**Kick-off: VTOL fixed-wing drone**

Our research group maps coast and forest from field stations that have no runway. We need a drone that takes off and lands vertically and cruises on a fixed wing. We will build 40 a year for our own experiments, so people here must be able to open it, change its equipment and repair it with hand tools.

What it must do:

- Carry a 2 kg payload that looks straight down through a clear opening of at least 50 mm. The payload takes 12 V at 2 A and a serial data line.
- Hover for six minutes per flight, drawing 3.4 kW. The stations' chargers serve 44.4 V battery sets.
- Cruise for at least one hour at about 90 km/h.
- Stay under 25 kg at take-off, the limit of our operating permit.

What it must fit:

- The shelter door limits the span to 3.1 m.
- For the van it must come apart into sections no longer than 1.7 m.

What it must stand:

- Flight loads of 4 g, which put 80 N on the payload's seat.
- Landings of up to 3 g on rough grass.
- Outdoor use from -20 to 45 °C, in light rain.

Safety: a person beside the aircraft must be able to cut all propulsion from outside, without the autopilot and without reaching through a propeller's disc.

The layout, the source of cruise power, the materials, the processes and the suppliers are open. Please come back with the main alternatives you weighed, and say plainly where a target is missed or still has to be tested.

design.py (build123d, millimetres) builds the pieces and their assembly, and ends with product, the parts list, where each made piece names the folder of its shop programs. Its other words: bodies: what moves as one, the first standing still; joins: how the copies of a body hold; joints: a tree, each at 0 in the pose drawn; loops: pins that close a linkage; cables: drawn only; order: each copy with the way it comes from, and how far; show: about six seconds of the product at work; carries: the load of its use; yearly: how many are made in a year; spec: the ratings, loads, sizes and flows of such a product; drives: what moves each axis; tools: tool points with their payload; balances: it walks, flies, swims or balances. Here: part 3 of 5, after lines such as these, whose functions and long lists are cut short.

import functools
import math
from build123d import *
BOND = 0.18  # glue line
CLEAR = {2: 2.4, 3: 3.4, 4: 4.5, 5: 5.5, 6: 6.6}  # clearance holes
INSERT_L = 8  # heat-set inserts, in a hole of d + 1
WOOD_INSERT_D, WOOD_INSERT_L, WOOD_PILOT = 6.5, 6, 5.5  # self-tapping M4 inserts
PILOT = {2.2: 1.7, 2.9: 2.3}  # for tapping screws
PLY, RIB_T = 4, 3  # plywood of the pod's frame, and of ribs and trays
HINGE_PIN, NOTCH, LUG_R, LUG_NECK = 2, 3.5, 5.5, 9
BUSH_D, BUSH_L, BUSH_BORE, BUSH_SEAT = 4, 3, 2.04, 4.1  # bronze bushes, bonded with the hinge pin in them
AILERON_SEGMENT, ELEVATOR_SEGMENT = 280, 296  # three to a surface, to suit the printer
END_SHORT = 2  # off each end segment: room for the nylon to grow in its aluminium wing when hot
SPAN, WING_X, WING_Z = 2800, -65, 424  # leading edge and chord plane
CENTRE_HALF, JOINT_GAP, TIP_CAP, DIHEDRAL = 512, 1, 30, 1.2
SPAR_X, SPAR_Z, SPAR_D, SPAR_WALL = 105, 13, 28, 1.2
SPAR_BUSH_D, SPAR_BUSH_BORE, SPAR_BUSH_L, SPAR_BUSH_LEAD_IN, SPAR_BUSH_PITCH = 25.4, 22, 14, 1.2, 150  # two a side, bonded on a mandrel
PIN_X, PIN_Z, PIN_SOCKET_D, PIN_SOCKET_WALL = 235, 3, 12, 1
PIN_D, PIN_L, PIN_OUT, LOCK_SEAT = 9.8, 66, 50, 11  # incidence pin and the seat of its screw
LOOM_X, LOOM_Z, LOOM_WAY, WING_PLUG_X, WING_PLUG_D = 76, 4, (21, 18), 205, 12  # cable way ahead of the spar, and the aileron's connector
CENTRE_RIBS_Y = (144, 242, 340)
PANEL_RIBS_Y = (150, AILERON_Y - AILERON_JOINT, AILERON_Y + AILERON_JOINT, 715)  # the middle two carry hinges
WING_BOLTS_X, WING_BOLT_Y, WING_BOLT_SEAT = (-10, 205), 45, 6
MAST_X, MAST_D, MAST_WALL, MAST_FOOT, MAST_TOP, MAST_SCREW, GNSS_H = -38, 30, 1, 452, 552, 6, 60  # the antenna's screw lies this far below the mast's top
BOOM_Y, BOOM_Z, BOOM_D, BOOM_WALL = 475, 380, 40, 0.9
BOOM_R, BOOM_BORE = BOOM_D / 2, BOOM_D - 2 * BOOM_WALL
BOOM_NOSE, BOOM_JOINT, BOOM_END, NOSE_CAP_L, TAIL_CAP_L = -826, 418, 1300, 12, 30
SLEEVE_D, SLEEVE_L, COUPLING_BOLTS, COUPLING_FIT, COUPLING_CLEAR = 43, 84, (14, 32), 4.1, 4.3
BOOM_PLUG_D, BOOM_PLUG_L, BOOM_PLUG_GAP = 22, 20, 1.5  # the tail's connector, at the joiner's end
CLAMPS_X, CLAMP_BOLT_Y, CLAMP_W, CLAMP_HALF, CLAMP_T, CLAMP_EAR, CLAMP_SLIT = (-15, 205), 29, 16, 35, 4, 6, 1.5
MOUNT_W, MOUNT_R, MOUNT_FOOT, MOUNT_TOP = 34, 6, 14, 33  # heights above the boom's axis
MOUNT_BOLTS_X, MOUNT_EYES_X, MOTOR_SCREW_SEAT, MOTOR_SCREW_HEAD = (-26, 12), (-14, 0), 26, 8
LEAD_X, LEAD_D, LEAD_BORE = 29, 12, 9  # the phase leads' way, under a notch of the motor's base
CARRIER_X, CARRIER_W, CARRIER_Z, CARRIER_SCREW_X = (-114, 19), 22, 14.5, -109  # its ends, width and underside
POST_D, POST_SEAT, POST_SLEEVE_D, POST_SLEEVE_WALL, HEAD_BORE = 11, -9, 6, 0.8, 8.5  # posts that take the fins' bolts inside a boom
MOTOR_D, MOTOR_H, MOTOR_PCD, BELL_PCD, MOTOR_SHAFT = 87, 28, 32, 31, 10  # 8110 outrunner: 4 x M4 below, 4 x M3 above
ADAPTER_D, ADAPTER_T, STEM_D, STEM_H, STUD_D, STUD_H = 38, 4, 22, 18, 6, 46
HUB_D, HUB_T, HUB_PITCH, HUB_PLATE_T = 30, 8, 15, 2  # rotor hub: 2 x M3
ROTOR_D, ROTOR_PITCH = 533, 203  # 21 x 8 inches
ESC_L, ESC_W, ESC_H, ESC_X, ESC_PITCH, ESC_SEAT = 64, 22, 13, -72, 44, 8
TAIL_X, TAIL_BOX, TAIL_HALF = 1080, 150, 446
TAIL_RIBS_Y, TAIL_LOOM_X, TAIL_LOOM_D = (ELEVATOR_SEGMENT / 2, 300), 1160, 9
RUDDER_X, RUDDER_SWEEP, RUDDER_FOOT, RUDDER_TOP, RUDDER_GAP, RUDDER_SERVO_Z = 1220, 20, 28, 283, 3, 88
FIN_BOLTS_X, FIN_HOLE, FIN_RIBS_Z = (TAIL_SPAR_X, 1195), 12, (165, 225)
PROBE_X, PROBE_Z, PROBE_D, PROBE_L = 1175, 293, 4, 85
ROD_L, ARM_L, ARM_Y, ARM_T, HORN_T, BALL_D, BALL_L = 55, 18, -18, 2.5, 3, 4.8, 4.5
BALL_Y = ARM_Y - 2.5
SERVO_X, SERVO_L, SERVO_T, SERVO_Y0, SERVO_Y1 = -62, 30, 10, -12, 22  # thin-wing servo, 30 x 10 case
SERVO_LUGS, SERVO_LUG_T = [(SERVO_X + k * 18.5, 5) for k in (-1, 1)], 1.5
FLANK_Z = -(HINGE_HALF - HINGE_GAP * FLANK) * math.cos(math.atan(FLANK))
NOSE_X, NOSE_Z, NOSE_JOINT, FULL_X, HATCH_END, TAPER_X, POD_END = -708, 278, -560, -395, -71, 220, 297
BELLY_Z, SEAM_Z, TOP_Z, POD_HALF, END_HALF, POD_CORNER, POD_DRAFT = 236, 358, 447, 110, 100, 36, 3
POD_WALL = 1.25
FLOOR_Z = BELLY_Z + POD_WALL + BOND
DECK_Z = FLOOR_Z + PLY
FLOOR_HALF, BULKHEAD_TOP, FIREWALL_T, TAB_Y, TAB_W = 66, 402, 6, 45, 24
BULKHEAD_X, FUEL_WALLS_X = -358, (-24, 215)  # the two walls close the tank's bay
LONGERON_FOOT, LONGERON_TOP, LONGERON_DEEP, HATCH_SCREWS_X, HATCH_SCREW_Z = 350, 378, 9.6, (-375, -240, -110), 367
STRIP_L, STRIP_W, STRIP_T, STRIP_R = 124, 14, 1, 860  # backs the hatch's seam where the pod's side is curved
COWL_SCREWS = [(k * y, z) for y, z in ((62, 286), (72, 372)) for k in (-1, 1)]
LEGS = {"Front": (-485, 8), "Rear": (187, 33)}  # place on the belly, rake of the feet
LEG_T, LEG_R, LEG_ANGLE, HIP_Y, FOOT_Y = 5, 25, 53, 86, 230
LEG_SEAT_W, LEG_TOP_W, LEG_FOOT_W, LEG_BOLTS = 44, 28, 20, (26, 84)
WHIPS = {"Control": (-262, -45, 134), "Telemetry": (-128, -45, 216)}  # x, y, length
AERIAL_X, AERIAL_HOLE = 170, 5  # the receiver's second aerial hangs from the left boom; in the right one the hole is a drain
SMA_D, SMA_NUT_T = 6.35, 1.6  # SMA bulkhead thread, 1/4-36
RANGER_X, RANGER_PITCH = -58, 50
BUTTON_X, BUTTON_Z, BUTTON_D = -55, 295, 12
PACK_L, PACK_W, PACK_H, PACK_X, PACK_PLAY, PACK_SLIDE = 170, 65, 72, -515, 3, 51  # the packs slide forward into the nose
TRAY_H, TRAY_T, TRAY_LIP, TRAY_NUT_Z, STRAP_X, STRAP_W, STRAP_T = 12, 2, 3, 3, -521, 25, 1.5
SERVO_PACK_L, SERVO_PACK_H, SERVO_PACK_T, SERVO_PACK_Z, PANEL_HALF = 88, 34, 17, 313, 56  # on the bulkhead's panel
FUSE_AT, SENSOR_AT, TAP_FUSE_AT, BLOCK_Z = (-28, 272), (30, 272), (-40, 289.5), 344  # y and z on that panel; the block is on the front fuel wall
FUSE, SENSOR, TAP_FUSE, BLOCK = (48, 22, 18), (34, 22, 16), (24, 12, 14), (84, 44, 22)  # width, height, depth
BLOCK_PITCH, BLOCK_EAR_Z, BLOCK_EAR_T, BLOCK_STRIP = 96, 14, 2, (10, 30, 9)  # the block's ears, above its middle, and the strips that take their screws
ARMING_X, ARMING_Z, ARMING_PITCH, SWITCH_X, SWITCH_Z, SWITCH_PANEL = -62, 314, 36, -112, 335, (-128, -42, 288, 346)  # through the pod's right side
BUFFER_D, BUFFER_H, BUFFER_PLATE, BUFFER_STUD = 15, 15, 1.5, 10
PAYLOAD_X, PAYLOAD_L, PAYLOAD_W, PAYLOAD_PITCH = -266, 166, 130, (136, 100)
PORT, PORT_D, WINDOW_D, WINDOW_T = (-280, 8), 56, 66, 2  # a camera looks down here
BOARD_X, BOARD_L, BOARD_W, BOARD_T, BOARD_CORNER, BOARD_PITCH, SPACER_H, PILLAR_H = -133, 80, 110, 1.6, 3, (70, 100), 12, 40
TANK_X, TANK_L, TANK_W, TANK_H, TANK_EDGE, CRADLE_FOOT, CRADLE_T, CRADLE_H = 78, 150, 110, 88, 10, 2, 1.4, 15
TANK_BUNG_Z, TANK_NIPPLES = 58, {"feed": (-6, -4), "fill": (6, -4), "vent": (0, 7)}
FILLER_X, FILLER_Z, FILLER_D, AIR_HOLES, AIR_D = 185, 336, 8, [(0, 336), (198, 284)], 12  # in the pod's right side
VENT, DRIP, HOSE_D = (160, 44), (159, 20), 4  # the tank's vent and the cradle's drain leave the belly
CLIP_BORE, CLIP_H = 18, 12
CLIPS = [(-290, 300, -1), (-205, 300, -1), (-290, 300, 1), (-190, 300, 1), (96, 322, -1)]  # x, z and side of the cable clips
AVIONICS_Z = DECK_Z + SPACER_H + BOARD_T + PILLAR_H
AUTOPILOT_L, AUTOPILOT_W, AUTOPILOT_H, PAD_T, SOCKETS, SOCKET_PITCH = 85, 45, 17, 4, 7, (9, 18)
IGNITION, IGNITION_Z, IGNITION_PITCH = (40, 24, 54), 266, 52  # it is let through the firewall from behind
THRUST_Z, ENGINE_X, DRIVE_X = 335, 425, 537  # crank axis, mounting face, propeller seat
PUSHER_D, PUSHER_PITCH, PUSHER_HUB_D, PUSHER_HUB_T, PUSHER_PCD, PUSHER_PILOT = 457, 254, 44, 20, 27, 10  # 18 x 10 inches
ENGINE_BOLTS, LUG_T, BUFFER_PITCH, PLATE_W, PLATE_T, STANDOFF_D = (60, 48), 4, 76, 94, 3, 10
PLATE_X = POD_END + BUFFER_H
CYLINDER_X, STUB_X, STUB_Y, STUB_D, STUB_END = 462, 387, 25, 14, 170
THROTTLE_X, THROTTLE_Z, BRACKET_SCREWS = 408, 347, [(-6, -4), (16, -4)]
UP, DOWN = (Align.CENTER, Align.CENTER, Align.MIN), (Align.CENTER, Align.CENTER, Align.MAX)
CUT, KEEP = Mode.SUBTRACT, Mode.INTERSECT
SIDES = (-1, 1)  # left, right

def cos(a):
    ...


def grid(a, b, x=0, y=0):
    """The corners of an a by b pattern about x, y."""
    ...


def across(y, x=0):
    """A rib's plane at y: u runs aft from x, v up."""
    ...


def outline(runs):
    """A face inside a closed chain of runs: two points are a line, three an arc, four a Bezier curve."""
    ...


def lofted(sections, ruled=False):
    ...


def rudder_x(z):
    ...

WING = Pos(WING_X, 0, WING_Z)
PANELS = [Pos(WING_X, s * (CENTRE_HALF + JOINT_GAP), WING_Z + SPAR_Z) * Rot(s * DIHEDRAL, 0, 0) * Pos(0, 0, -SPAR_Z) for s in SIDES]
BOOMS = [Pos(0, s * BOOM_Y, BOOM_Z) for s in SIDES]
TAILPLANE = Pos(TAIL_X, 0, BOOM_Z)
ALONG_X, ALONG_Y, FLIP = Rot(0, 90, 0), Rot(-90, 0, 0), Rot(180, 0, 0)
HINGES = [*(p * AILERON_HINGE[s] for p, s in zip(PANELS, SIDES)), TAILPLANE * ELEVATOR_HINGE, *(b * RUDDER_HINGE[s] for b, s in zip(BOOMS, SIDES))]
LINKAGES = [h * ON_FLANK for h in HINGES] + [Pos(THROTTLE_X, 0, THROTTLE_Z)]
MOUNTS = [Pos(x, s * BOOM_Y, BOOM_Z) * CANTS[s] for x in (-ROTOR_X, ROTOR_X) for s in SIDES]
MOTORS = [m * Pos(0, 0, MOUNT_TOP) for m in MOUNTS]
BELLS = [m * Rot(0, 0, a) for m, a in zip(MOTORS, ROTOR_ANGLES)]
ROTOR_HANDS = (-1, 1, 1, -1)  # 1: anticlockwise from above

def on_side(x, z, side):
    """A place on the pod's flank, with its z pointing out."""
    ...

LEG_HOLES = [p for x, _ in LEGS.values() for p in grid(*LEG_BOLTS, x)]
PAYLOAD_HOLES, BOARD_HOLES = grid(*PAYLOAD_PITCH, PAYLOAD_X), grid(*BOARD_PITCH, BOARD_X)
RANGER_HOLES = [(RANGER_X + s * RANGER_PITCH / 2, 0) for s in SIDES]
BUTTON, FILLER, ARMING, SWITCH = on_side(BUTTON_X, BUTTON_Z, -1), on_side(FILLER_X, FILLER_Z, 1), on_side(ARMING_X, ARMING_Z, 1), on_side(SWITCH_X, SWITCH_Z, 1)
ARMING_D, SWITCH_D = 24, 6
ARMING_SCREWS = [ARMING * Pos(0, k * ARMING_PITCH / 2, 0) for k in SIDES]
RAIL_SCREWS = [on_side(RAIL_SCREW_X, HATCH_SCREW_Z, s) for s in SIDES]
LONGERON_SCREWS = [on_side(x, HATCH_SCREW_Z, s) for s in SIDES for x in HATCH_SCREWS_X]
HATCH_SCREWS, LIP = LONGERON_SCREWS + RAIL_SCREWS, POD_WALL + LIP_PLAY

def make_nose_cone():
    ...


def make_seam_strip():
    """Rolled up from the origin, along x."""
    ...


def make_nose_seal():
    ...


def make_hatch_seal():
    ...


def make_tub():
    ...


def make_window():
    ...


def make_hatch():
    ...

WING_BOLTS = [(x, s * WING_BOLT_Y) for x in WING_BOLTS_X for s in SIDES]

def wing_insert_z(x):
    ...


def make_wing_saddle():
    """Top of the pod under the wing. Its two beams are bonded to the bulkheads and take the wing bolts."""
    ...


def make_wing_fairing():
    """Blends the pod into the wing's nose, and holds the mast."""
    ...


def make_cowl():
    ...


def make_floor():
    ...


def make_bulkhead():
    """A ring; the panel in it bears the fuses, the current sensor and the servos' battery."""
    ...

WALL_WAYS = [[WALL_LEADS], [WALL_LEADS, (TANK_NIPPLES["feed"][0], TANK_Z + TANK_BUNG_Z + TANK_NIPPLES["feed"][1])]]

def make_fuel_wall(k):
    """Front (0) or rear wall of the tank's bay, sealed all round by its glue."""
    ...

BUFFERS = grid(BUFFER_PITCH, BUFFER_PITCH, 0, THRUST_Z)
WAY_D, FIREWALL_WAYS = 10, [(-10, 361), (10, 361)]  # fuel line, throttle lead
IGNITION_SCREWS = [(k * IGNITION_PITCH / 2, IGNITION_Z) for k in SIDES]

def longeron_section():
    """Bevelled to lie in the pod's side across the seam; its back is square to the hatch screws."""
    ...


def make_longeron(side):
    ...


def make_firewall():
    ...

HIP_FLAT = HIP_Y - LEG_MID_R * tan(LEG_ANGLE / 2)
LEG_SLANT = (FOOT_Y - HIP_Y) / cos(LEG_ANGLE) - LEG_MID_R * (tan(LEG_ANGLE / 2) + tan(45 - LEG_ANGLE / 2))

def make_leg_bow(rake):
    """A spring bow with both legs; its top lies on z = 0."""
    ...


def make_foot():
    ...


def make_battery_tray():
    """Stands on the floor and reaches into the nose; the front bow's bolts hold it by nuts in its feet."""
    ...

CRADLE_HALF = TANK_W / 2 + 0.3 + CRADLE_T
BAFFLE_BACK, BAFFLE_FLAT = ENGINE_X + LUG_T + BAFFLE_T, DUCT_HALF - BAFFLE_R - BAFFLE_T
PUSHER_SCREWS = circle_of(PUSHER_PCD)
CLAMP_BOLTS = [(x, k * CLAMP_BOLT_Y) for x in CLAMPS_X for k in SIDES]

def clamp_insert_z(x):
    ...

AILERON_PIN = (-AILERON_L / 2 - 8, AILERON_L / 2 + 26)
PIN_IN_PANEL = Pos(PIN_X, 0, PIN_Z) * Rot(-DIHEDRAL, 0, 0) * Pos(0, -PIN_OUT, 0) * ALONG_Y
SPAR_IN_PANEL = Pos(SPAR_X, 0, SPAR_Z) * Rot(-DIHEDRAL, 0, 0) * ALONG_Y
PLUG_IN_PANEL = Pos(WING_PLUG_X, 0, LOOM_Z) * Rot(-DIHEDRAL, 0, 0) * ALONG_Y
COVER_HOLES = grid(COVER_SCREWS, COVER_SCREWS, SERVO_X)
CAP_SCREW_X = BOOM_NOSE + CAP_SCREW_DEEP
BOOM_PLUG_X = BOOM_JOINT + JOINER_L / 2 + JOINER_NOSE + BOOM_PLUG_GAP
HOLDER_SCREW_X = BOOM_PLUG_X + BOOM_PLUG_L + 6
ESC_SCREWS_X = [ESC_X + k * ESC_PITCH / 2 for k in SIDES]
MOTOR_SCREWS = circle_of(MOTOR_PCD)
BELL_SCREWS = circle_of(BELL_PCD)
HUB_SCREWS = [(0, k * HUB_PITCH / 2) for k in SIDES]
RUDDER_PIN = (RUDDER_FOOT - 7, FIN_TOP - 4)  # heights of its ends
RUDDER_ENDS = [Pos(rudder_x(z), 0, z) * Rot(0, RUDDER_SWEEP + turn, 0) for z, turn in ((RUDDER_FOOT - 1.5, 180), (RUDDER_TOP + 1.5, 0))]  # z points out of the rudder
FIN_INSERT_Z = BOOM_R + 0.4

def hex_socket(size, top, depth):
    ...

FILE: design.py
def domed_head(d, rim, height, crown):
    with BuildPart() as head:
        with BuildSketch(Plane.XZ):
            with BuildLine():
                Polyline((crown / 2, height), (0, height), (0, 0), (d / 2, 0), (d / 2, rim))
                RadiusArc((d / 2, rim), (crown / 2, height), -0.6 * d)
            make_face()
        revolve(axis=Axis.Z)
    return head.part


@functools.cache
def make_button_screw(d, length):  # ISO 7380
    with BuildPart() as screw:
        add(domed_head(1.9 * d, 0.08 * d, 0.55 * d, 0.8 * d))
        Cylinder(d / 2, length, align=DOWN)
        chamfer(screw.edges().group_by(Axis.Z)[0], 0.12 * d)
        add(hex_socket({3: 2, 4: 2.5}[d], 0.55 * d, 0.35 * d), mode=CUT)
    return screw.part


@functools.cache
def make_tapping_screw(d, length):
    with BuildPart() as screw:
        add(domed_head(1.9 * d, 0.48 * d, 0.83 * d, 1.27 * d))
        Cylinder(d / 2, length - 0.8 * d, align=DOWN)
        with Locations((0, 0, -length)):
            Cone(0.09 * d, d / 2, 0.8 * d, align=UP)
        with Locations((0, 0, 0.83 * d), Pos(0, 0, 0.83 * d) * Rot(0, 0, 90)):
            Box(d, 0.2 * d, 0.4 * d, align=DOWN, mode=CUT)
    return screw.part


@functools.cache
def make_nut(d, flats, height, collar=0):
    with BuildPart() as nut:
        with BuildSketch():
            RegularPolygon(flats / 2, 6, major_radius=False)
        extrude(amount=height)
        if collar:
            with Locations((0, 0, height)):
                Cone(flats / 2 - 0.2, flats / 2 - 0.7, collar, align=UP)
        Cylinder(d / 2, 4 * height + 4 * collar, mode=CUT)
    return nut.part


@functools.cache
def make_ring(bore, outside, height, align=UP):
    """A washer, a heat-set insert or a bearing."""
    with BuildPart() as ring:
        Cylinder(outside / 2, height, align=align)
        Cylinder(bore / 2, height, align=align, mode=CUT)
    return ring.part


HEXAGON_STANDOFF_M = 3  # thread, major diameter
HEXAGON_STANDOFF_L = SPACER_H
HEXAGON_STANDOFF_AF = 5.5  # width across flats
HEXAGON_STANDOFF_DEPTH = 6.0  # thread depth from each end


def make_hexagon_standoff_standoff():
    with BuildPart() as standoff:
        Cylinder(0.59 * HEXAGON_STANDOFF_AF, HEXAGON_STANDOFF_L, align=UP)
        chamfer(standoff.edges().filter_by(GeomType.CIRCLE), 0.08 * HEXAGON_STANDOFF_AF)
        with BuildSketch():
            RegularPolygon(HEXAGON_STANDOFF_AF / 2, 6, major_radius=False, rotation=30)
        extrude(amount=HEXAGON_STANDOFF_L, mode=KEEP)
        with Locations((0, 0, 0), (0, 0, HEXAGON_STANDOFF_L - HEXAGON_STANDOFF_DEPTH)):
            Cylinder(HEXAGON_STANDOFF_M / 2, HEXAGON_STANDOFF_DEPTH, align=UP, mode=CUT)
    return standoff.part


PILLAR_STUD = 6


def make_pillar():
    """A hexagon standoff with a stud below."""
    with BuildPart() as pillar:
        with BuildSketch():
            RegularPolygon(HEXAGON_STANDOFF_AF / 2, 6, major_radius=False)
        extrude(amount=PILLAR_H)
        Cylinder(HEXAGON_STANDOFF_M / 2, PILLAR_STUD, align=DOWN)
        with Locations((0, 0, PILLAR_H)):
            Cylinder(HEXAGON_STANDOFF_M / 2, HEXAGON_STANDOFF_DEPTH, align=DOWN, mode=CUT)
    return pillar.part


def make_grommet(hole, bore, panel):
    """Its groove lies on z = 0 and above."""
    with BuildPart() as grommet:
        Cylinder(hole / 2, panel, align=UP)
        with Locations((0, 0, -0.75), (0, 0, panel + 0.75)):
            Cylinder(hole / 2 + 1.5, 1.5)
        Cylinder(bore / 2, 30, mode=CUT)
    return grommet.part


@functools.cache
def make_buffer_plate(rubber_d, plate_t, stud_d, stud_l):
    with BuildPart() as plate:
        Cylinder(rubber_d / 2 - 0.3, plate_t, align=UP)
        Cylinder(stud_d / 2, stud_l, align=DOWN)
        chamfer(plate.edges().group_by(Axis.Z)[0], 0.5)
    return plate.part


@functools.cache
def make_buffer_rubber(rubber_d, plate_t):
    with BuildPart() as rubber:
        with Locations((0, 0, BUFFER_H / 2)):
            Cylinder(rubber_d / 2, BUFFER_H - 2 * plate_t)
    return rubber.part


def make_cable_clip():
    """Its pad lies on z = 0, and the cables run along x."""
    with BuildPart() as clip:
        with BuildSketch():
            RectangleRounded(20, 20, 3)
        extrude(amount=2)
        with BuildSketch(Plane.YZ):
            with Locations((0, CLIP_H)):
                Circle(CLIP_BORE / 2 + 1.4)
                Circle(CLIP_BORE / 2, mode=CUT)
        extrude(amount=5, both=True)
    return clip.part


# ================================================================ bought units
BEARINGS_Z, BEARING = (1.5, 15.5), (10, 22, 6)  # 6900 ZZ
MOTOR_BASE_T, MOTOR_TUBE, STATOR_D, BELL_THREAD = 6, 26, 81, 5


def make_motor_base():
    with BuildPart() as base:
        with BuildSketch():
            Circle(30)
            with PolarLocations(31, 4):
                Circle(9, mode=CUT)
        extrude(amount=MOTOR_BASE_T)
        Cylinder(MOTOR_TUBE / 2, BEARINGS_Z[1] + BEARING[2], align=UP)
        Cylinder(BEARING[1] / 2 - 1.5, 60, mode=CUT)
        with Locations((0, 0, BEARINGS_Z[0] + BEARING[2])):
            Cylinder(BEARING[1] / 2, 20, align=DOWN, mode=CUT)
        with Locations((0, 0, BEARINGS_Z[1])):
            Cylinder(BEARING[1] / 2, 20, align=UP, mode=CUT)
        with Locations(*MOTOR_SCREWS):
            Cylinder(2, MOTOR_BASE_T, align=UP, mode=CUT)
    return base.part


def make_motor_stator():
    with BuildPart() as stator:
        with Locations((0, 0, 14)):
            Cylinder(STATOR_D / 2, 10)
            Cylinder(STATOR_D / 2 - 1.5, 14)
            Cylinder(MOTOR_TUBE / 2, 20, mode=CUT)
            with PolarLocations(36, 24):
                Box(14, 1.4, 20, mode=CUT)  # between the coils
            with PolarLocations(21, 6):
                Cylinder(5.5, 20, mode=CUT)
    return stator.part


def make_motor_bell():
    with BuildPart() as bell:
        with BuildSketch(Plane.XZ):
            Polygon((0, 0.4), (6.5, 0.4), (6.5, 1.4), (MOTOR_SHAFT / 2 - 0.02, 1.4), (MOTOR_SHAFT / 2 - 0.02, 21.6), (6.5, 21.6), (6.5, 22.5), (19, 22.5), (22, 25.5),
                    (STATOR_D / 2 + 0.4, 24.5), (STATOR_D / 2 + 0.4, 6.5), (MOTOR_D / 2, 6.5), (MOTOR_D / 2, 25.5), (MOTOR_D / 2 - 2, 27), (20, MOTOR_H),
                    (MOTOR_SHAFT / 2, MOTOR_H), (MOTOR_SHAFT / 2, MOTOR_H + 2), (MOTOR_SHAFT / 2 - 0.5, MOTOR_H + 2.5), (0, MOTOR_H + 2.5), align=None)
        revolve(axis=Axis.Z)
        with BuildSketch(Plane.XY.offset(22)):
            with PolarLocations(30, 6):
                RectangleRounded(14, 21, 5)
        extrude(amount=8, mode=CUT)
        with Locations(*[(x, y, MOTOR_H) for x, y in BELL_SCREWS]):
            Hole(1.5, BELL_THREAD)
    return bell.part


def blade(d, pitch, hub_t, rows):
    """One blade along x that lifts toward +z when it turns anticlockwise. Rows: share of the radius, chord, thickness."""
    sections = []
    for share, chord, thick in rows:
        r = share * d / 2
        angle = math.degrees(math.atan(pitch / (2 * math.pi * r))) * min(1, max(0, (share - 0.04) / 0.24))
        nose, edge = 0.4 * chord, -0.6 * chord
        top = [(nose, 0), (nose, 1.1 * thick), (0, 1.1 * thick), (edge, 0.3)]
        under = [(edge, -0.3), (0, -0.2 * thick), (nose, -0.7 * thick), (nose, 0)]
        sections.append(Plane.YZ.offset(r) * (Pos(0, hub_t / 2 - 0.2 * thick) * Rot(0, 0, angle) * outline([top, [top[-1], under[0]], under])))
    return lofted(sections)


@functools.cache
def make_rotor():
    rows = [(0.04, 20, 6.5), (0.14, 28, 6), (0.28, 46, 5), (0.42, 52, 4.4), (0.58, 49, 3.6), (0.74, 41, 2.8), (0.88, 30, 2), (0.96, 20, 1.5), (1, 8, 1)]
    with BuildPart() as rotor:
        Cylinder(HUB_D / 2, HUB_T, align=UP)
        with PolarLocations(0, 2):
            add(blade(ROTOR_D, ROTOR_PITCH, HUB_T, rows))
        Cylinder(STUD_D / 2 + 0.03, 40, mode=CUT)
        with Locations(*HUB_SCREWS):
            Cylinder(1.6, 40, mode=CUT)
    return rotor.part


def make_pusher():
    rows = [(0.06, 26, 17), (0.16, 28, 14), (0.28, 36, 9), (0.42, 42, 7), (0.58, 42, 5.5), (0.74, 37, 4.2), (0.88, 28, 3), (0.96, 20, 2.2), (1, 10, 1.5)]
    with BuildPart() as pusher:
        Cylinder(PUSHER_HUB_D / 2, PUSHER_HUB_T, align=UP)
        with PolarLocations(0, 2):
            add(blade(PUSHER_D, PUSHER_PITCH, PUSHER_HUB_T, rows))
        with Locations((0, 0, -5), (0, 0, PUSHER_HUB_T + 5)):
            Cylinder(PUSHER_HUB_D / 2, 10, mode=CUT)  # spot faces
        Cylinder(PUSHER_PILOT / 2 + 0.05, 60, mode=CUT)
        with Locations(*PUSHER_SCREWS):
            Cylinder(2.6, 60, mode=CUT)
    return pusher.part


def make_box_unit(length, width, height, corner=3, edge=1):
    """The case of a battery, tank or electronic unit, standing on z = 0."""
    with BuildPart() as unit:
        with BuildSketch():
            RectangleRounded(length, width, corner)
        extrude(amount=height)
        fillet(unit.edges().group_by(Axis.Z)[-1], edge)
    return unit.part


def make_motor_controller():
    """Its aluminium base lies on z = 0, against the carrier."""
    with BuildPart() as esc:
        add(make_box_unit(ESC_L, ESC_W, ESC_H, 2))
        with Locations(*[(x - ESC_X, 0, ESC_SEAT) for x in ESC_SCREWS_X]):
            Cylinder(CLEAR[3] / 2, 30, mode=CUT)
            Cylinder(3.2, ESC_H, align=UP, mode=CUT)
    return esc.part


def make_ignition_module():
    """Its flange lies on z = 0; the spark plug's lead and the sensor's leave its top."""
    with BuildPart() as module:
        with BuildSketch():
            RectangleRounded(*IGNITION[:2], 3)
        extrude(amount=-IGNITION[2])
        with BuildSketch():
            RectangleRounded(IGNITION_PITCH + 10, IGNITION[1] + 6, 4)
            with GridLocations(IGNITION_PITCH, 1, 2, 1):
                Circle(CLEAR[3] / 2, mode=CUT)
        extrude(amount=2)
    return module.part


def make_distribution_block():
    """Its back lies on z = 0, against the fuel wall, and its ears on the strips."""
    with BuildPart() as block:
        add(make_box_unit(*BLOCK))
        with BuildSketch(Plane.XY.offset(BLOCK_STRIP[2])):
            with Locations((0, BLOCK_EAR_Z)):
                RectangleRounded(BLOCK_PITCH + 10, 10, 4)
            with Locations(*[(k * BLOCK_PITCH / 2, BLOCK_EAR_Z) for k in SIDES]):
                Circle(CLEAR[3] / 2, mode=CUT)
        extrude(amount=BLOCK_EAR_T)
    return block.part


def make_block_strip():
    """Its screw lies on z, and ends short of the fuel wall."""
    with BuildPart() as strip:
        with Locations((0, BLOCK_STRIP[1] / 2 - 6, 0)):
            Box(*BLOCK_STRIP, align=UP)
        with Locations((0, 0, BLOCK_STRIP[2])):
            Cylinder(PILOT[2.9] / 2, 8, align=DOWN, mode=CUT)
    return strip.part


def make_flight_controller():
    with BuildPart() as unit:
        add(make_box_unit(AUTOPILOT_L, AUTOPILOT_W, AUTOPILOT_H, 5, 2))
        with Locations((-6, 0, AUTOPILOT_H)):
            with GridLocations(*SOCKET_PITCH, SOCKETS, 2):
                Box(4.5, 11, 5, align=DOWN, mode=CUT)  # keyed sockets
        with Locations((AUTOPILOT_L / 2, 0, 4)):
            Box(16, 36, 9, align=UP, mode=CUT)  # servo rail
    return unit.part


def make_fuel_tank():
    with BuildPart() as tank:
        add(make_box_unit(TANK_L, TANK_W, TANK_H, 15, TANK_EDGE))
        with BuildSketch(Plane.YZ.offset(TANK_L / 2 - 1)):
            with Locations((0, TANK_BUNG_Z)):
                Circle(14)
        extrude(amount=13)
        with BuildSketch(Plane.YZ.offset(TANK_L / 2)):
            with Locations(*[(y, TANK_BUNG_Z + z) for y, z in TANK_NIPPLES.values()]):
                Circle(2)
        extrude(amount=20)
    return tank.part


def make_filler_valve():
    with BuildPart() as valve:
        Cylinder(6.5, 2, align=UP)
        Cylinder(4.5, 9, align=UP)  # cap
        Cylinder(FILLER_D / 2, 10, align=DOWN)
        Cylinder(2, 18, align=DOWN)
    return valve.part


def make_strap(width, height):
    """A loop along x, round a bundle that stands on z = 0."""
    with BuildPart() as strap:
        with BuildSketch(Plane.YZ):
            with Locations((0, height / 2)):
                RectangleRounded(width + 2 * STRAP_T + 0.1, height + 2 * STRAP_T + 0.1, STRAP_T)
                Rectangle(width + 0.1, height + 0.1, mode=CUT)
        extrude(amount=STRAP_W / 2, both=True)
    return strap.part


def make_tank_strap():
    """Under the cradle, and over the tank's rounded shoulders."""
    with BuildSketch() as bundle:
        half = [(CRADLE_HALF + 0.05, -0.05), (CRADLE_HALF + 0.05, CRADLE_H), (TANK_W / 2 + 0.03, CRADLE_H + 10), (TANK_W / 2 + 0.03, CRADLE_T + TANK_H + 0.03)]
        Polygon(*half, *[(-y, z) for y, z in half[::-1]], align=None)
        fillet(bundle.vertices().group_by(Axis.Y)[-1], TANK_EDGE)
    with BuildPart() as strap:
        with BuildSketch(Plane.YZ):
            offset(bundle.sketch, amount=STRAP_T)
            add(bundle.sketch, mode=CUT)
        extrude(amount=STRAP_W / 2, both=True)
    return strap.part


HOSE_TIES = (0.2, 0.85)  # how far down the right rear leg's slant


def on_leg(share):
    """A place on the underside of the right rear leg's slant; y runs down the leg."""
    x, rake = LEGS["Rear"]
    return Pos(x, HIP_FLAT, BELLY_Z - LEG_T - LEG_R) * Rot(-LEG_ANGLE, 0, 0) * Pos(rake * share, LEG_SLANT * share, LEG_R)


def make_hose_tie(share):
    """Round the leg and the two hoses under it."""
    half = (LEG_TOP_W + (LEG_FOOT_W - LEG_TOP_W) * share) / 2 + 0.3
    loop = [(-half, 0), (-HOSE_D, -HOSE_D - 0.1), (HOSE_D, -HOSE_D - 0.1), (half, 0), (half, LEG_T + 0.02), (-half, LEG_T + 0.02)]
    with BuildPart() as tie:
        with BuildSketch(Plane.XZ):
            Polygon(*loop, align=None)
            offset(amount=1)
            Polygon(*loop, align=None, mode=CUT)
        extrude(amount=1.25, both=True)
    return tie.part


ARMING_DEEP, ARMING_FLANGE = 22, 2


def make_arming_socket():
    """Its flange lies on z = 0."""
    with BuildPart() as socket:
        Cylinder(ARMING_D / 2, ARMING_DEEP, align=DOWN)
        with BuildSketch():
            Circle(ARMING_D / 2 + 3)
            SlotCenterToCenter(ARMING_PITCH, 10, rotation=90)
            with GridLocations(1, ARMING_PITCH, 1, 2):
                Circle(CLEAR[3] / 2, mode=CUT)
        extrude(amount=ARMING_FLANGE)
        with Locations((0, 0, ARMING_FLANGE)):
            Box(19, 8, 12, align=DOWN, mode=CUT)
    return socket.part


def make_arming_plug():
    with BuildPart() as plug:
        Box(19, 8, 12, align=DOWN)
        Box(22, 11, 12, align=UP)
        with Locations(Pos(0, 0, 12) * ALONG_Y):
            Torus(7, 3)  # wire loop
    return plug.part


SWITCH_BUSH, SWITCH_CASE, SWITCH_TERMINALS, SWITCH_TERMINAL_L, SWITCH_NUT_T = 9, (13.2, 7.9, 9.7), (-4.7, 0), 4.2, 2
SWITCH_LEVER, SWITCH_THROW, SWITCH_PIVOT, SWITCH_BALL = 6, 25, SWITCH_BUSH - 0.35 * SWITCH_D, 0.36 * SWITCH_D


def make_switch_body():
    """Its case lies behind the panel, below z = 0."""
    with BuildPart() as body:
        Box(*SWITCH_CASE, align=DOWN)
        Cylinder(SWITCH_D / 2, SWITCH_BUSH, align=UP)
        chamfer(body.edges().group_by(Axis.Z)[-1], 0.4)
        with Locations(*[(x, 0, -SWITCH_CASE[2]) for x in SWITCH_TERMINALS]):
            Box(0.8, 2, SWITCH_TERMINAL_L, align=DOWN)
        with Locations((0, 0, SWITCH_PIVOT)):
            Sphere(SWITCH_BALL + 0.03, mode=CUT)
            Cone(1.5, 2.2, SWITCH_BUSH - SWITCH_PIVOT, align=UP, mode=CUT)
    return body.part


def make_switch_lever():
    reach = SWITCH_BUSH - SWITCH_PIVOT + SWITCH_LEVER - 1.5
    with BuildPart() as lever:
        with Locations(Pos(0, 0, SWITCH_PIVOT) * Rot(0, -SWITCH_THROW / 2, 0)):
            Sphere(SWITCH_BALL)
            Cone(1, 1.45, reach, align=UP)
            with Locations((0, 0, reach)):
                Sphere(1.5)
    return lever.part


WING_PLUG_L = 16


def make_wing_plug():
    """Its keyed nose enters the socket as the wing slides home."""
    with BuildPart() as plug:
        Cylinder(WING_PLUG_D / 2, WING_PLUG_L, align=UP)
        Cylinder(4, 9, align=DOWN)
        chamfer(plug.edges().group_by(Axis.Z)[0], 0.8)
        with Locations((4, 0, 0)):
            Box(2, 8, 9, align=DOWN, mode=CUT)
    return plug.part

def make_wing_socket():
    with BuildPart() as socket:
        with BuildSketch(Plane.XY.offset(-JOINT_GAP)):
            Circle(WING_PLUG_D / 2)
        extrude(amount=-WING_PLUG_L)
        with BuildSketch():
            Circle(4.15)
            with Locations((4.15, 0)):
                Rectangle(2, 8, mode=CUT)
        extrude(amount=-9, mode=CUT)
    return socket.part


def make_boom_plug():
    """Its keyed nose enters the socket as the tail slides home."""
    with BuildPart() as plug:
        Cylinder(BOOM_PLUG_D / 2, BOOM_PLUG_L, align=UP)
        Cylinder(8, 11, align=DOWN)
        chamfer(plug.edges().group_by(Axis.Z)[0], 1.5)
        with Locations((8, 0, 0)):
            Box(4, 16, 11, align=DOWN, mode=CUT)
    return plug.part


def make_boom_socket():
    with BuildPart() as socket:
        with BuildSketch(Plane.XY.offset(-BOOM_PLUG_GAP)):
            Circle(BOOM_PLUG_D / 2)
        extrude(amount=-BOOM_PLUG_L)
        with BuildSketch():
            Circle(8.4)
            with Locations((8.4, 0)):
                Rectangle(4, 16, mode=CUT)
        extrude(amount=-12.5, mode=CUT)
    return socket.part


BUTTON_BARREL = BUTTON_D  # barrel thread, major diameter
BUTTON_HEAD = 14  # head diameter
BUTTON_HEAD_H = 1.5  # head height
BUTTON_BUTTON = 9  # button diameter
BUTTON_RAISE = 0.3  # how far the button stands above the head
BUTTON_TRAVEL = 1.5  # button travel
BUTTON_THREAD_L = 12  # threaded length behind the panel's front
BUTTON_DEPTH = 18  # depth behind the panel's front, without the tabs
BUTTON_TABS = [[-2.5, 0], [2.5, 0]]  # tabs' places, x and y
BUTTON_TAB_L = 5  # tab length
BUTTON_NUT = 14  # nut across flats
BUTTON_PANEL = 2  # panel thickness for which the nut is drawn
BUTTON_RING = []  # diameter of the light ring, on lit sizes


def make_button_body():
    with BuildPart() as body:
        with Locations((0, 0, BUTTON_HEAD_H / 2)):
            Cylinder(BUTTON_HEAD / 2, BUTTON_HEAD_H)
        chamfer(body.edges().sort_by(Axis.Z)[-1], 0.8)
        with Locations((0, 0, -BUTTON_THREAD_L / 2)):
            Cylinder(BUTTON_BARREL / 2, BUTTON_THREAD_L)
        with Locations((0, 0, -BUTTON_DEPTH / 2)):
            Cylinder(BUTTON_BARREL / 2 - 1, BUTTON_DEPTH)  # plastic switch block
        with Locations(*[(x, y, -BUTTON_DEPTH - BUTTON_TAB_L / 2) for x, y in BUTTON_TABS]):
            Box(0.5, 2.2 if BUTTON_BARREL < 14 else 2.8, BUTTON_TAB_L)
        with Locations(*[Location((x, y, -BUTTON_DEPTH - BUTTON_TAB_L + 2), (0, 90, 0)) for x, y in BUTTON_TABS]):
            Cylinder(0.6, 1, mode=Mode.SUBTRACT)
        for ring in BUTTON_RING:  # light ring round the button
            with Locations((0, 0, BUTTON_HEAD_H)):
                Cylinder(ring / 2, 0.5, mode=Mode.SUBTRACT)
        with Locations((0, 0, BUTTON_HEAD_H - 2.6 - BUTTON_TRAVEL)):
            Cylinder(BUTTON_BUTTON / 2 + 0.1, 9, align=(Align.CENTER, Align.CENTER, Align.MIN), mode=Mode.SUBTRACT)
    return body.part


def make_button_cap():
    with BuildPart() as button:
        with Locations((0, 0, BUTTON_HEAD_H - 2.5)):
            Cylinder(BUTTON_BUTTON / 2, 2.5 + BUTTON_RAISE, align=(Align.CENTER, Align.CENTER, Align.MIN))
        fillet(button.edges().sort_by(Axis.Z)[-1], 0.25)
    return button.part


def make_button_nut():
    with BuildPart() as nut:
        with BuildSketch(Plane.XY.offset(-BUTTON_PANEL)):
            RegularPolygon(BUTTON_NUT / 2, 6, major_radius=False)
            Circle(BUTTON_BARREL / 2 + 0.04, mode=Mode.SUBTRACT)
        extrude(amount=-3)
    return nut.part


def make_rangefinder():
    with BuildPart() as unit:
        add(make_box_unit(38, 32, 14, 4, 2))
        with BuildSketch():
            SlotCenterToCenter(RANGER_PITCH, 12)
            with GridLocations(RANGER_PITCH, 1, 2, 1):
                Circle(CLEAR[3] / 2, mode=CUT)
        extrude(amount=2.5)
        with Locations((-9, 0, 14), (9, 0, 14)):
            Hole(6.5, 1.5)  # lenses
    return unit.part


SMA_L = 12


def make_antenna_socket():
    with BuildPart() as socket:
        with BuildSketch():
            RegularPolygon(4.75, 6, major_radius=False)
        extrude(amount=2)
        Cylinder(2, 6, align=UP)
        Cylinder(SMA_D / 2, SMA_L, align=DOWN)
    return socket.part


def make_whip(length):
    with BuildPart() as whip:
        Cylinder(6, 18, align=UP)
        with Locations((0, 0, 18)):
            Cone(5, 3.5, 0.45 * length - 18, align=UP)
        with Locations((0, 0, 0.45 * length)):
            Cone(3.5, 2, 0.55 * length, align=UP)
        Cylinder(SMA_D / 2, 8, align=UP, mode=CUT)
    return whip.part


def make_gnss_antenna():
    with BuildPart() as antenna:
        Cylinder(MAST_D / 2 + 0.5, GNSS_H, align=UP)
        fillet(antenna.edges().group_by(Axis.Z)[-1], 4)
        Cylinder(MAST_D / 2 - MAST_WALL - 0.1, 12, align=DOWN)
        with Locations(Pos(7, 0, -MAST_SCREW) * ALONG_X):
            Cylinder(1.5, 10, align=UP, mode=CUT)
    return antenna.part


def make_probe():
    with BuildPart() as probe:
        Cylinder(PROBE_D / 2, PROBE_L, align=UP)
        fillet(probe.edges().group_by(Axis.Z)[0], 1.2)
        Cylinder(0.6, 20, align=UP, mode=CUT)
    return probe.part


def make_servo_case():
    """In a linkage's frame; the output lies along y."""
    with BuildPart() as case:
        with Locations((SERVO_X, (SERVO_Y0 + SERVO_Y1) / 2, 0)):
            Box(SERVO_L, SERVO_Y1 - SERVO_Y0, SERVO_T)
        fillet(case.edges().filter_by(Axis.Y), 1)
        with BuildSketch(Plane.XY.offset(SERVO_T / 2)):
            with Locations((SERVO_X, SERVO_LUGS[0][1])):
                SlotCenterToCenter(SERVO_LUGS[1][0] - SERVO_LUGS[0][0], 6.4)
            with Locations(*SERVO_LUGS):
                Circle(CLEAR[2] / 2, mode=CUT)
        extrude(amount=-SERVO_LUG_T)
        with Locations(Pos(-ROD_L, SERVO_Y0, 0) * ALONG_Y):
            Cylinder(4.5, 2, align=DOWN)
            Cylinder(2.53, 12, mode=CUT)
        with Locations(Pos(-ROD_L, SERVO_Y0 + 6, 0) * ALONG_Y):
            Cylinder(4, 2.1, align=UP, mode=CUT)  # room of the output gear
    return case.part


def lever(x, shaft_d, shaft_end):
    """A shaft along y with an arm that is tapped M2 for the pushrod's ball."""
    with BuildPart() as part:
        with BuildSketch(across(ARM_Y + ARM_T, x)):
            Circle(4)
            with Locations((0, -ARM_L / 2)):
                SlotCenterToCenter(ARM_L, 5.5, rotation=90)
            with Locations((0, -ARM_L)):
                Circle(1, mode=CUT)
        extrude(amount=ARM_T)
        with Locations(Pos(x, ARM_Y + ARM_T, 0) * ALONG_Y):
            Cylinder(shaft_d / 2, shaft_end - ARM_Y - ARM_T, align=UP)
        with Locations(Pos(x, shaft_end, 0) * ALONG_Y):
            Cylinder(3.9, 2, align=UP)
    return part.part


def make_servo_output():
    return lever(-ROD_L, 5, SERVO_Y0 + 6.05)


def make_pushrod():
    """An M2 rod with a ball socket at each end; the balls lie on x."""
    with BuildPart() as rod:
        with Locations(Pos(ROD_L / 2, 0, 0) * ALONG_X):
            Cylinder(1, ROD_L - 10)
        for x, way in ((0, 1), (ROD_L, -1)):
            with Locations(Pos(x + way * 2, 0, 0) * Rot(0, way * 90, 0)):
                Cone(1.2, 2.1, 13, align=UP)
            with Locations(Pos(x, 0, 0) * ALONG_Y):
                Cylinder(3.6, 2.8)
                Sphere(BALL_D / 2 + 0.03, mode=CUT)
    return rod.part


def make_link_ball():
    """Along z; its collar stands on the arm at z = 0."""
    with BuildPart() as ball:
        with Locations((0, 0, ARM_Y - BALL_Y)):
            Sphere(BALL_D / 2)
        Cylinder(BALL_D, BALL_L, align=UP, mode=KEEP)
        Cylinder(1.7, 1, align=UP)
        Cylinder(1.02, 20, mode=CUT)
    return ball.part


CARB_HALF, CRANK_D, CRANK_HUB_T = 14, 12, 13
CRANK_NOSE = DRIVE_X - ENGINE_X - CRANK_HUB_T


def make_engine():
    """Inverted two-stroke with rear carburettor; the origin is on the crank axis, at the mounting face."""
    cx, throttle = CYLINDER_X - ENGINE_X, Pos(THROTTLE_X - ENGINE_X, 0, THROTTLE_Z - THRUST_Z)
    with BuildPart() as engine:
        with BuildSketch():
            Polygon((0, 0), (CRANK_NOSE - 0.2, 0), (CRANK_NOSE - 0.2, 16), (72, 18), (60, 25), (0, 25), align=None)
        revolve(axis=Axis.X)
        with BuildSketch(Plane.YZ):
            RectangleRounded(ENGINE_BOLTS[0] + 13, ENGINE_BOLTS[1] + 13, 6.5)
            with GridLocations(*ENGINE_BOLTS, 2, 2):
                Circle(2.65, mode=CUT)
        extrude(amount=LUG_T)
        with Locations((cx, 0, -10)):
            Cylinder(21, 78, align=DOWN)
        for z in range(-38, -89, -5):
            with BuildSketch(Plane.XY.offset(z)):
                with Locations((cx, 0)):
                    RectangleRounded(58, 60, 12)  # cooling fin
            extrude(amount=1.5)
        with Locations((cx, 0, -88)):
            Cylinder(10, 22, align=DOWN)  # spark plug in its cap
        with Locations((-17, 0, 3)):
            Box(34, 2 * CARB_HALF, 34)
        with Locations(Pos(-34, 0, 3) * Rot(0, -90, 0)):
            Cone(10, 14, 10, align=UP)
            Cone(7, 13, 10, align=UP, mode=CUT)
        with Locations(throttle * ALONG_Y):
            Cylinder(2.53, 40, mode=CUT)
        with Locations(Pos(20, 0, 0) * ALONG_X):
            Cylinder(CRANK_D / 2 + 0.03, 100, align=UP, mode=CUT)
            Cylinder(19.5, 30.2, align=UP, mode=CUT)
    return engine.part


def make_silencer():
    x = STUB_X - ENGINE_X
    with BuildPart() as silencer:
        with BuildSketch(Plane.XZ):
            with Locations((x, -68)):
                RectangleRounded(50, 46, 14)
        extrude(amount=40, both=True)
        with Locations((x, 0, -58)):
            Box(CYLINDER_X - 29 - STUB_X, 32, 16, align=(Align.MIN, Align.CENTER, Align.CENTER))
        with Locations(*[(x, s * STUB_Y, -80) for s in SIDES]):
            Cylinder(STUB_D / 2, THRUST_Z - STUB_END - 80, align=DOWN)
            Cylinder(STUB_D / 2 - 1, THRUST_Z - STUB_END - 80, align=DOWN, mode=CUT)
    return silencer.part


def make_crankshaft():
    with BuildPart() as crank:
        with BuildSketch():
            Polygon((20.1, 0), (CRANK_NOSE + 42, 0), (CRANK_NOSE + 42, PUSHER_PILOT / 2 - 1), (CRANK_NOSE + 41, PUSHER_PILOT / 2), (CRANK_NOSE + CRANK_HUB_T, PUSHER_PILOT / 2),
                    (CRANK_NOSE + CRANK_HUB_T, 20), (CRANK_NOSE, 20), (CRANK_NOSE, CRANK_D / 2), (50.1, CRANK_D / 2), (50.1, 19), (20.1, 19), align=None)
        revolve(axis=Axis.X)
        with BuildSketch(Plane.YZ.offset(CRANK_NOSE)):
            with Locations(*PUSHER_SCREWS):
                Circle(2.5)
        extrude(amount=CRANK_HUB_T, mode=CUT)
    return crank.part


def make_throttle_lever():
    return lever(0, 5, CARB_HALF + 0.1)


# ================================================================ where the copies stand
def on_floor(places, z=DECK_Z):
    return [Pos(x, y, z) for x, y in places]


def from_below(places, z=BELLY_Z):
    return [Pos(x, y, z) * FLIP for x, y in places]


def each(frames, *places):
    return [frame * place for frame in frames for place in places]


def facing(x, places, way=1):
    """Places y, z on the plane at x, with their z pointing aft (1) or forward (-1)."""
    return [Pos(x, y, z) * Rot(0, way * 90, 0) for y, z in places]


def rib_at(y):
    return across(y + RIB_T / 2).location


def in_panels(place):
    """The same place in both outer wings, for a round piece whose axis lies along the span."""
    x, _, z = place.position
    return [p * Pos(x, 0, z) * Rot(0, 0, 90 - 90 * s) * Pos(-x, 0, -z) * place for p, s in zip(PANELS, SIDES)]


def on_wall(x, y, z):
    """A unit's place on the front of a bulkhead: its length lies across the pod, and its z points forward."""
    return Plane((x, y, z), x_dir=(0, -1, 0), z_dir=(-1, 0, 0)).location


def hinge_bushes(hinge, segment):
    """In the two lugs, in the ends of the middle segment, and in the far ends of the other two."""
    inside = NOTCH + BUSH_L / 2
    return [hinge * Pos(0, s * y, 0) * ALONG_Y * Pos(0, 0, BUSH_L / 2) for y in (segment / 2, segment / 2 - inside, 1.5 * segment - END_SHORT - inside) for s in SIDES]


SPANWISE, OUTWARD = Rot(0, 0, 90), Rot(90, 0, 0)
COVERED = LINKAGES[:5]
STANDOFFS = grid(*ENGINE_BOLTS, 0, THRUST_Z)
BUFFER_FEET, ENGINE_FEET = on_floor(PAYLOAD_HOLES), facing(POD_END, BUFFERS)
BOARD_TOP, TRAY_TOP, PAYLOAD_TOP = DECK_Z + SPACER_H + BOARD_T, AVIONICS_Z + RIB_T, DECK_Z + BUFFER_H + RIB_T
ROTOR_SEAT = MOTOR_H + STEM_H
WING_PLUGS = in_panels(PLUG_IN_PANEL)
BOOM_PLUGS = each(BOOMS, Pos(BOOM_PLUG_X, 0, 0) * ALONG_X)
FIN_POSTS, BEHIND_PANEL = [(x, 0) for x in FIN_BOLTS_X], Pos(0, 0, -POD_WALL - BOND - RIB_T)
WHIP_PLACES, FIREWALL_BACK = [w[:2] for w in WHIPS.values()], POD_END - FIREWALL_T
PLACES = {
    "Foot": [Pos(x + rake, s * FOOT_Y, 0) for x, rake in LEGS.values() for s in SIDES],
    "Leg screw": from_below(LEG_HOLES, BELLY_Z - LEG_T),
    "Large washer": on_floor(LEG_HOLES[4:]) + each(BUFFER_FEET, Pos(0, 0, BUFFER_H + RIB_T)),
    "Leg nut": on_floor(LEG_HOLES[:4], DECK_Z + TRAY_NUT_Z) + on_floor(LEG_HOLES[4:], DECK_Z + 1),
    "Wood insert": [at * Pos(0, 0, -LONGERON_DEEP) * FLIP for at in LONGERON_SCREWS] + facing(FIREWALL_BACK, COWL_SCREWS, -1),
    "Grommet": facing(FIREWALL_BACK, FIREWALL_WAYS),
    "Wall grommet": [place for x, ways in zip(FUEL_WALLS_X, WALL_WAYS) for place in facing(x, ways)],
    "Seam strip": [Plane((FULL_X, s * longeron_section()[1][0], LONGERON_FOOT + STRIP_W / 2), x_dir=(-1, 0, 0), z_dir=(0, -s, 0)).location for s in SIDES],
    "Rail insert": each(RAIL_SCREWS, Pos(0, 0, -LIP - 0.6)),
    "Hatch screw, locking patch": HATCH_SCREWS,
    "Arming screw": each(ARMING_SCREWS, Pos(0, 0, ARMING_FLANGE)),
    "Arming nut": each(ARMING_SCREWS, BEHIND_PANEL * FLIP),
    "Switch nut": [SWITCH],
    "Ignition screw": facing(POD_END + 2, IGNITION_SCREWS),
    "Cowl screw, locking patch": facing(POD_END + 3, COWL_SCREWS),
    "Battery": [Pos(PACK_X, s * PACK_W / 2, DECK_Z + TRAY_H) for s in SIDES],
    "Buffer rubber": BUFFER_FEET,
    "Buffer plate": each(BUFFER_FEET, Pos(), Pos(0, 0, BUFFER_H) * FLIP),
    "Wave washer": from_below(PAYLOAD_HOLES, FLOOR_Z),
    "Buffer nut": from_below(PAYLOAD_HOLES, FLOOR_Z - 0.5) + each(BUFFER_FEET, Pos(0, 0, BUFFER_H + RIB_T + 1)),
    "Engine buffer rubber": ENGINE_FEET,
    "Engine buffer plate": each(ENGINE_FEET, Pos(), Pos(0, 0, BUFFER_H) * FLIP),
    "Engine buffer nut": facing(PLATE_X + PLATE_T, BUFFERS),
    "Firewall washer": facing(FIREWALL_BACK, BUFFERS, -1),
    "Firewall nut, thread lock": facing(FIREWALL_BACK - 1.6, BUFFERS, -1),
    "Filler valve": [FILLER],
    "Filler nut": [FILLER * Pos(0, 0, -POD_WALL) * FLIP],
    "Cable clip": [on_side(*place) * Pos(0, 0, -POD_WALL - BOND) * FLIP for place in CLIPS],
    "Board spacer": on_floor(BOARD_HOLES),
    "Spacer screw, locking patch": from_below(BOARD_HOLES),
    "Tray pillar": on_floor(BOARD_HOLES, BOARD_TOP),
    "Rangefinder screw": from_below(RANGER_HOLES, BELLY_Z - 2.5),
    "Rangefinder nut": on_floor(RANGER_HOLES),
    "Antenna socket": on_floor(WHIP_PLACES),
    "Antenna nut": from_below(WHIP_PLACES),
    "Tray screw, locking patch": on_floor(BOARD_HOLES, TRAY_TOP),
    "Engine standoff": facing(PLATE_X + PLATE_T, STANDOFFS),
    "Standoff screw, thread lock": facing(PLATE_X, STANDOFFS, -1) + [facing(BAFFLE_BACK if z < THRUST_Z else ENGINE_X + LUG_T, [(y, z)])[0] for y, z in STANDOFFS],
    "Bracket screw": facing(PLATE_X, [(y, THRUST_Z + z) for y, z in BRACKET_SCREWS], -1),
    "Pusher screw, thread lock": facing(DRIVE_X + PUSHER_HUB_T + PLATE_T, [(y, THRUST_Z + z) for y, z in PUSHER_SCREWS]),
    "Centre rib": [WING * rib_at(s * y) for s in SIDES for y in CENTRE_RIBS_Y],
    "Pod rib": [WING * Pos(0, s * WING_BOLT_Y, 0) for s in SIDES],
    "Boom rib": [WING * Pos(0, s * BOOM_Y, 0) for s in SIDES],
    "Wing insert": [Pos(x, y, wing_insert_z(x)) for x, y in WING_BOLTS] + [Pos(x, s * BOOM_Y + y, clamp_insert_z(x)) * FLIP for s in SIDES for x, y in CLAMP_BOLTS],
    "Pin socket": [WING * Pos(PIN_X, s * BOOM_Y, PIN_Z) * SPANWISE for s in SIDES],
    "Wing washer": on_floor(WING_BOLTS, WING_Z + WING_BOLT_SEAT),
    "Wing bolt, locking patch": on_floor(WING_BOLTS, WING_Z + WING_BOLT_SEAT + 1),
    "Wing lock screw, locking patch": [WING * Pos(PIN_X, s * BOOM_Y, LOCK_SEAT) for s in SIDES],
    "Spar bush": [WING * Pos(SPAR_X, s * y, SPAR_Z) * Rot(s * 90, 0, 0) for s in SIDES for y in (CENTRE_HALF - SPAR_BUSH_PITCH, CENTRE_HALF)],
    "Outer spar": in_panels(SPAR_IN_PANEL),
    "Incidence pin": in_panels(PIN_IN_PANEL),
    "Wing plug": WING_PLUGS,
    "Wing socket": WING_PLUGS,
    **{f"Outer rib {name}": [p * rib_at(s * y) for p, s in zip(PANELS, SIDES)] for name, y in zip("ABCD", PANEL_RIBS_Y)},
    "Aileron middle": HINGES[:2],
    "Aileron end": each(HINGES[:2], *[Pos(0, s * (AILERON_SEGMENT - END_SHORT / 2), 0) for s in SIDES]),
    "Aileron pin": [h * Pos(0, s * AILERON_PIN[0], 0) * Rot(-s * 90, 0, 0) for h, s in zip(HINGES, SIDES)],
    "Hinge bush": [b for h, segment in zip(HINGES, (AILERON_SEGMENT, AILERON_SEGMENT, ELEVATOR_SEGMENT)) for b in hinge_bushes(h, segment)] + each(BOOMS, *RUDDER_ENDS),
    "Servo frame": LINKAGES[:3],
    "Servo cover": COVERED[:3],
    "Fin servo cover": COVERED[3:],
    "Cover screw": each(COVERED, *from_below(COVER_HOLES, FLANK_Z)),
    "Servo case": LINKAGES,
    "Servo output": LINKAGES,
    "Servo screw": each(LINKAGES, *on_floor(SERVO_LUGS, SERVO_T / 2)),
    "Pushrod": each(LINKAGES, Pos(-ROD_L, BALL_Y, -ARM_L)),
    "Link ball": each(LINKAGES, *[Pos(x, ARM_Y, -ARM_L) * OUTWARD for x in (-ROD_L, 0)]),
    "Arm screw, thread lock": each(LINKAGES, Pos(-ROD_L, ARM_Y - BALL_L, -ARM_L) * OUTWARD) + each(LINKAGES[5:], Pos(0, ARM_Y - BALL_L, -ARM_L) * OUTWARD),
    "Horn screw": each(COVERED, Pos(0, ARM_Y - BALL_L, -ARM_L) * OUTWARD),
    "Horn nut": each(COVERED, Pos(0, ARM_Y + HORN_T, -ARM_L) * ALONG_Y),
    "Boom cap": each(BOOMS, Pos(BOOM_NOSE, 0, 0) * Rot(0, -90, 0)),
    "Boom cap screw": each(BOOMS, Pos(CAP_SCREW_X, 0, BOOM_R)),
    "Boom joiner": each(BOOMS, Pos(BOOM_JOINT, 0, 0)),
    "Joiner core": each(BOOMS, Pos(BOOM_JOINT, 0, 0)),
    "Boom plug": BOOM_PLUGS,
    "Boom socket": BOOM_PLUGS,
    "Coupling sleeve": each(BOOMS, Pos(BOOM_JOINT, 0, 0)),
    "Coupling bolt": [b * Pos(BOOM_JOINT + x, s * SLEEVE_D / 2, 0) * Rot(-s * 90, 0, 0) for b, s in zip(BOOMS, SIDES) for x in COUPLING_BOLTS],
    "Coupling nut": [b * Pos(BOOM_JOINT + x, -s * SLEEVE_D / 2, 0) * Rot(s * 90, 0, 0) for b, s in zip(BOOMS, SIDES) for x in COUPLING_BOLTS],
    "Pylon": BOOMS,
    "Boom clamp": each(BOOMS, *[Plane.YZ.offset(x).location for x in CLAMPS_X]),
    "Clamp screw, locking patch": each(BOOMS, *from_below(CLAMP_BOLTS, -CLAMP_SLIT - CLAMP_EAR)),
    "Plug holder": BOOM_PLUGS,
    "Holder screw": each(BOOMS, Pos(HOLDER_SCREW_X, 0, BOOM_R)),
    "Controller carrier": MOUNTS,
    "Carrier screw, thread lock": each(MOUNTS, Pos(CARRIER_SCREW_X, 0, BOOM_R)),
    "Motor controller": each(MOUNTS, Pos(ESC_X, 0, CARRIER_Z) * FLIP),
    "Controller screw, locking patch": each(MOUNTS, *from_below([(x, 0) for x in ESC_SCREWS_X], CARRIER_Z - ESC_SEAT)),
    "Motor mount": MOUNTS,
    "Aerial grommet": each(BOOMS[:1], Pos(AERIAL_X, 0, -BOOM_R)),
    "Lead bush": each(MOUNTS, Pos(LEAD_X, 0, MOUNT_TOP + 1.5)),
    "Post sleeve": each(BOOMS, *on_floor(FIN_POSTS, POST_SEAT)),
    "Post washer": each(BOOMS, *from_below(FIN_POSTS, POST_SEAT)),
    "Mount bolt, thread lock": each(MOUNTS, *from_below([(x, 0) for x in MOUNT_BOLTS_X], CARRIER_Z)),
    "Motor screw, thread lock": each(MOUNTS, *from_below(MOTOR_SCREWS, MOTOR_SCREW_SEAT)),
    "Lift motor base": MOTORS,
    "Lift motor stator": MOTORS,
    "Lift motor bearing": each(MOTORS, *[Pos(0, 0, z) for z in BEARINGS_Z]),
    "Lift motor bell": BELLS,
    "Rotor adapter": each(BELLS, Pos(0, 0, MOTOR_H)),
    "Adapter screw, thread lock": each(BELLS, *on_floor(BELL_SCREWS, MOTOR_H + ADAPTER_T)),
    "Clockwise rotor": [b * Pos(0, 0, ROTOR_SEAT) for b, hand in zip(BELLS, ROTOR_HANDS) if hand < 0],
    "Anticlockwise rotor": [b * Pos(0, 0, ROTOR_SEAT) for b, hand in zip(BELLS, ROTOR_HANDS) if hand > 0],
    "Hub plate": each(BELLS, Pos(0, 0, ROTOR_SEAT + HUB_T)),
    "Hub screw, thread lock": each(BELLS, *on_floor(HUB_SCREWS, ROTOR_SEAT + HUB_T + HUB_PLATE_T)),
    "Elevator rib": [TAILPLANE * rib_at(s * TAIL_RIBS_Y[0]) for s in SIDES],
    "Tailplane rib": [TAILPLANE * rib_at(s * TAIL_RIBS_Y[1]) for s in SIDES],
    "Tailplane end": [TAILPLANE * FLIP, TAILPLANE],
    "Elevator end": each(HINGES[2:3], *[Pos(0, s * (ELEVATOR_SEGMENT - END_SHORT / 2), 0) for s in SIDES]),
    "Tail plug": BOOMS,
    "Fin insert": each(BOOMS, *from_below(FIN_POSTS, FIN_INSERT_Z)),
    "Fin bolt, locking patch": each(BOOMS, *from_below(FIN_POSTS, POST_SEAT - 0.5)),
    "Rudder pin": each(BOOMS, Pos(rudder_x(RUDDER_PIN[0]), 0, RUDDER_PIN[0]) * Rot(0, RUDDER_SWEEP, 0)),
    "Airspeed probe": each(BOOMS, Pos(PROBE_X, 0, PROBE_Z) * ALONG_X),
    "Block strip": [on_wall(FUEL_WALLS_X[0], s * BLOCK_PITCH / 2, BLOCK_Z + BLOCK_EAR_Z) for s in SIDES],
    "Block screw": [on_wall(FUEL_WALLS_X[0] - BLOCK_STRIP[2] - BLOCK_EAR_T, s * BLOCK_PITCH / 2, BLOCK_Z + BLOCK_EAR_Z) for s in SIDES],
    "Mast screw, locking patch": facing(MAST_X + MAST_D / 2, [(0, MAST_TOP - MAST_SCREW)]),
}
AILERON_PIN_L, ELEVATOR_PIN_L = AILERON_PIN[1] - AILERON_PIN[0], 2 * TAIL_HALF + 14
RUDDER_PIN_L = round((RUDDER_PIN[1] - RUDDER_PIN[0]) / cos(RUDDER_SWEEP))
PAYLOAD_SOCKET = (PAYLOAD_X + PAYLOAD_L / 2 - 10, 0)


def placed(name, piece):
    return [place * piece for place in PLACES[name]]


if __name__ == "__main__":
    assembly = Compound(children=[
        Pos() * make_tub(),  # Pod tub-1
        Pos() * make_nose_cone(),  # Nose cone-1
        Pos() * make_hatch(),  # Hatch-1
        Pos() * make_wing_saddle(),  # Wing saddle-1
        *placed("Seam strip", make_seam_strip()),  # Seam strip
        Pos() * make_wing_fairing(),  # Wing fairing-1
        Pos() * make_cowl(),  # Cowl-1
        Pos(0, 0, FLOOR_Z) * make_floor(),  # Floor-1
        Plane.YZ.offset(BULKHEAD_X).location * make_bulkhead(),  # Bulkhead-1
        Plane.YZ.offset(FUEL_WALLS_X[0]).location * make_fuel_wall(0),  # Front fuel wall-1
        Plane.YZ.offset(FUEL_WALLS_X[1]).location * make_fuel_wall(1),  # Rear fuel wall-1
        *placed("Wall grommet", make_grommet(WAY_D, 7, RIB_T)),  # Wall grommet
        Pos(*PORT, FLOOR_Z) * make_window(),  # Camera window-1
        Pos() * make_nose_seal(),  # Nose seal-1
        Pos() * make_hatch_seal(),  # Hatch seal-1
        *placed("Rail insert", make_ring(4, 5, INSERT_L, DOWN)),  # Rail insert
        Pos() * make_longeron(-1),  # Left longeron-1
        Pos() * make_longeron(1),  # Right longeron-1
        Plane.YZ.offset(POD_END - FIREWALL_T).location * make_firewall(),  # Firewall-1
        *placed("Wood insert", make_ring(4, WOOD_INSERT_D, WOOD_INSERT_L, DOWN)),  # Wood insert
        *placed("Grommet", make_grommet(WAY_D, 7, FIREWALL_T)),  # Grommet
        *placed("Aerial grommet", make_grommet(AERIAL_HOLE, 3, 1.5)),  # Aerial grommet
        *placed("Hatch screw, locking patch", make_button_screw(4, 10)),  # Hatch screw, locking patch
        *placed("Cowl screw, locking patch", make_button_screw(4, 10)),  # Cowl screw, locking patch
        Pos(LEGS["Front"][0], 0, BELLY_Z) * make_leg_bow(LEGS["Front"][1]),  # Front leg bow-1
        Pos(LEGS["Rear"][0], 0, BELLY_Z) * make_leg_bow(LEGS["Rear"][1]),  # Rear leg bow-1
        *placed("Foot", make_foot()),  # Foot
        *placed("Leg screw", make_button_screw(4, 20)),  # Leg screw
        *placed("Large washer", make_ring(4.3, 12, 1)),  # Large washer
        *placed("Leg nut", make_nut(4, 7, 3.2, 1.8)),  # Leg nut
        Pos(0, 0, DECK_Z) * make_battery_tray(),  # Battery tray-1
        *placed("Battery", make_box_unit(PACK_L, PACK_W, PACK_H, 3, 2)),  # Battery
        Pos(STRAP_X, 0, DECK_Z + TRAY_H - TRAY_T) * make_strap(2 * PACK_W, PACK_H + TRAY_T),  # Battery strap-1
        on_wall(BULKHEAD_X, 0, SERVO_PACK_Z) * make_box_unit(SERVO_PACK_L, SERVO_PACK_H, SERVO_PACK_T),  # Servo battery-1
        Pos(BULKHEAD_X + (PLY - SERVO_PACK_T) / 2, 0, SERVO_PACK_Z - SERVO_PACK_H / 2) * SPANWISE * make_strap(SERVO_PACK_T + PLY, SERVO_PACK_H),  # Servo battery strap-1
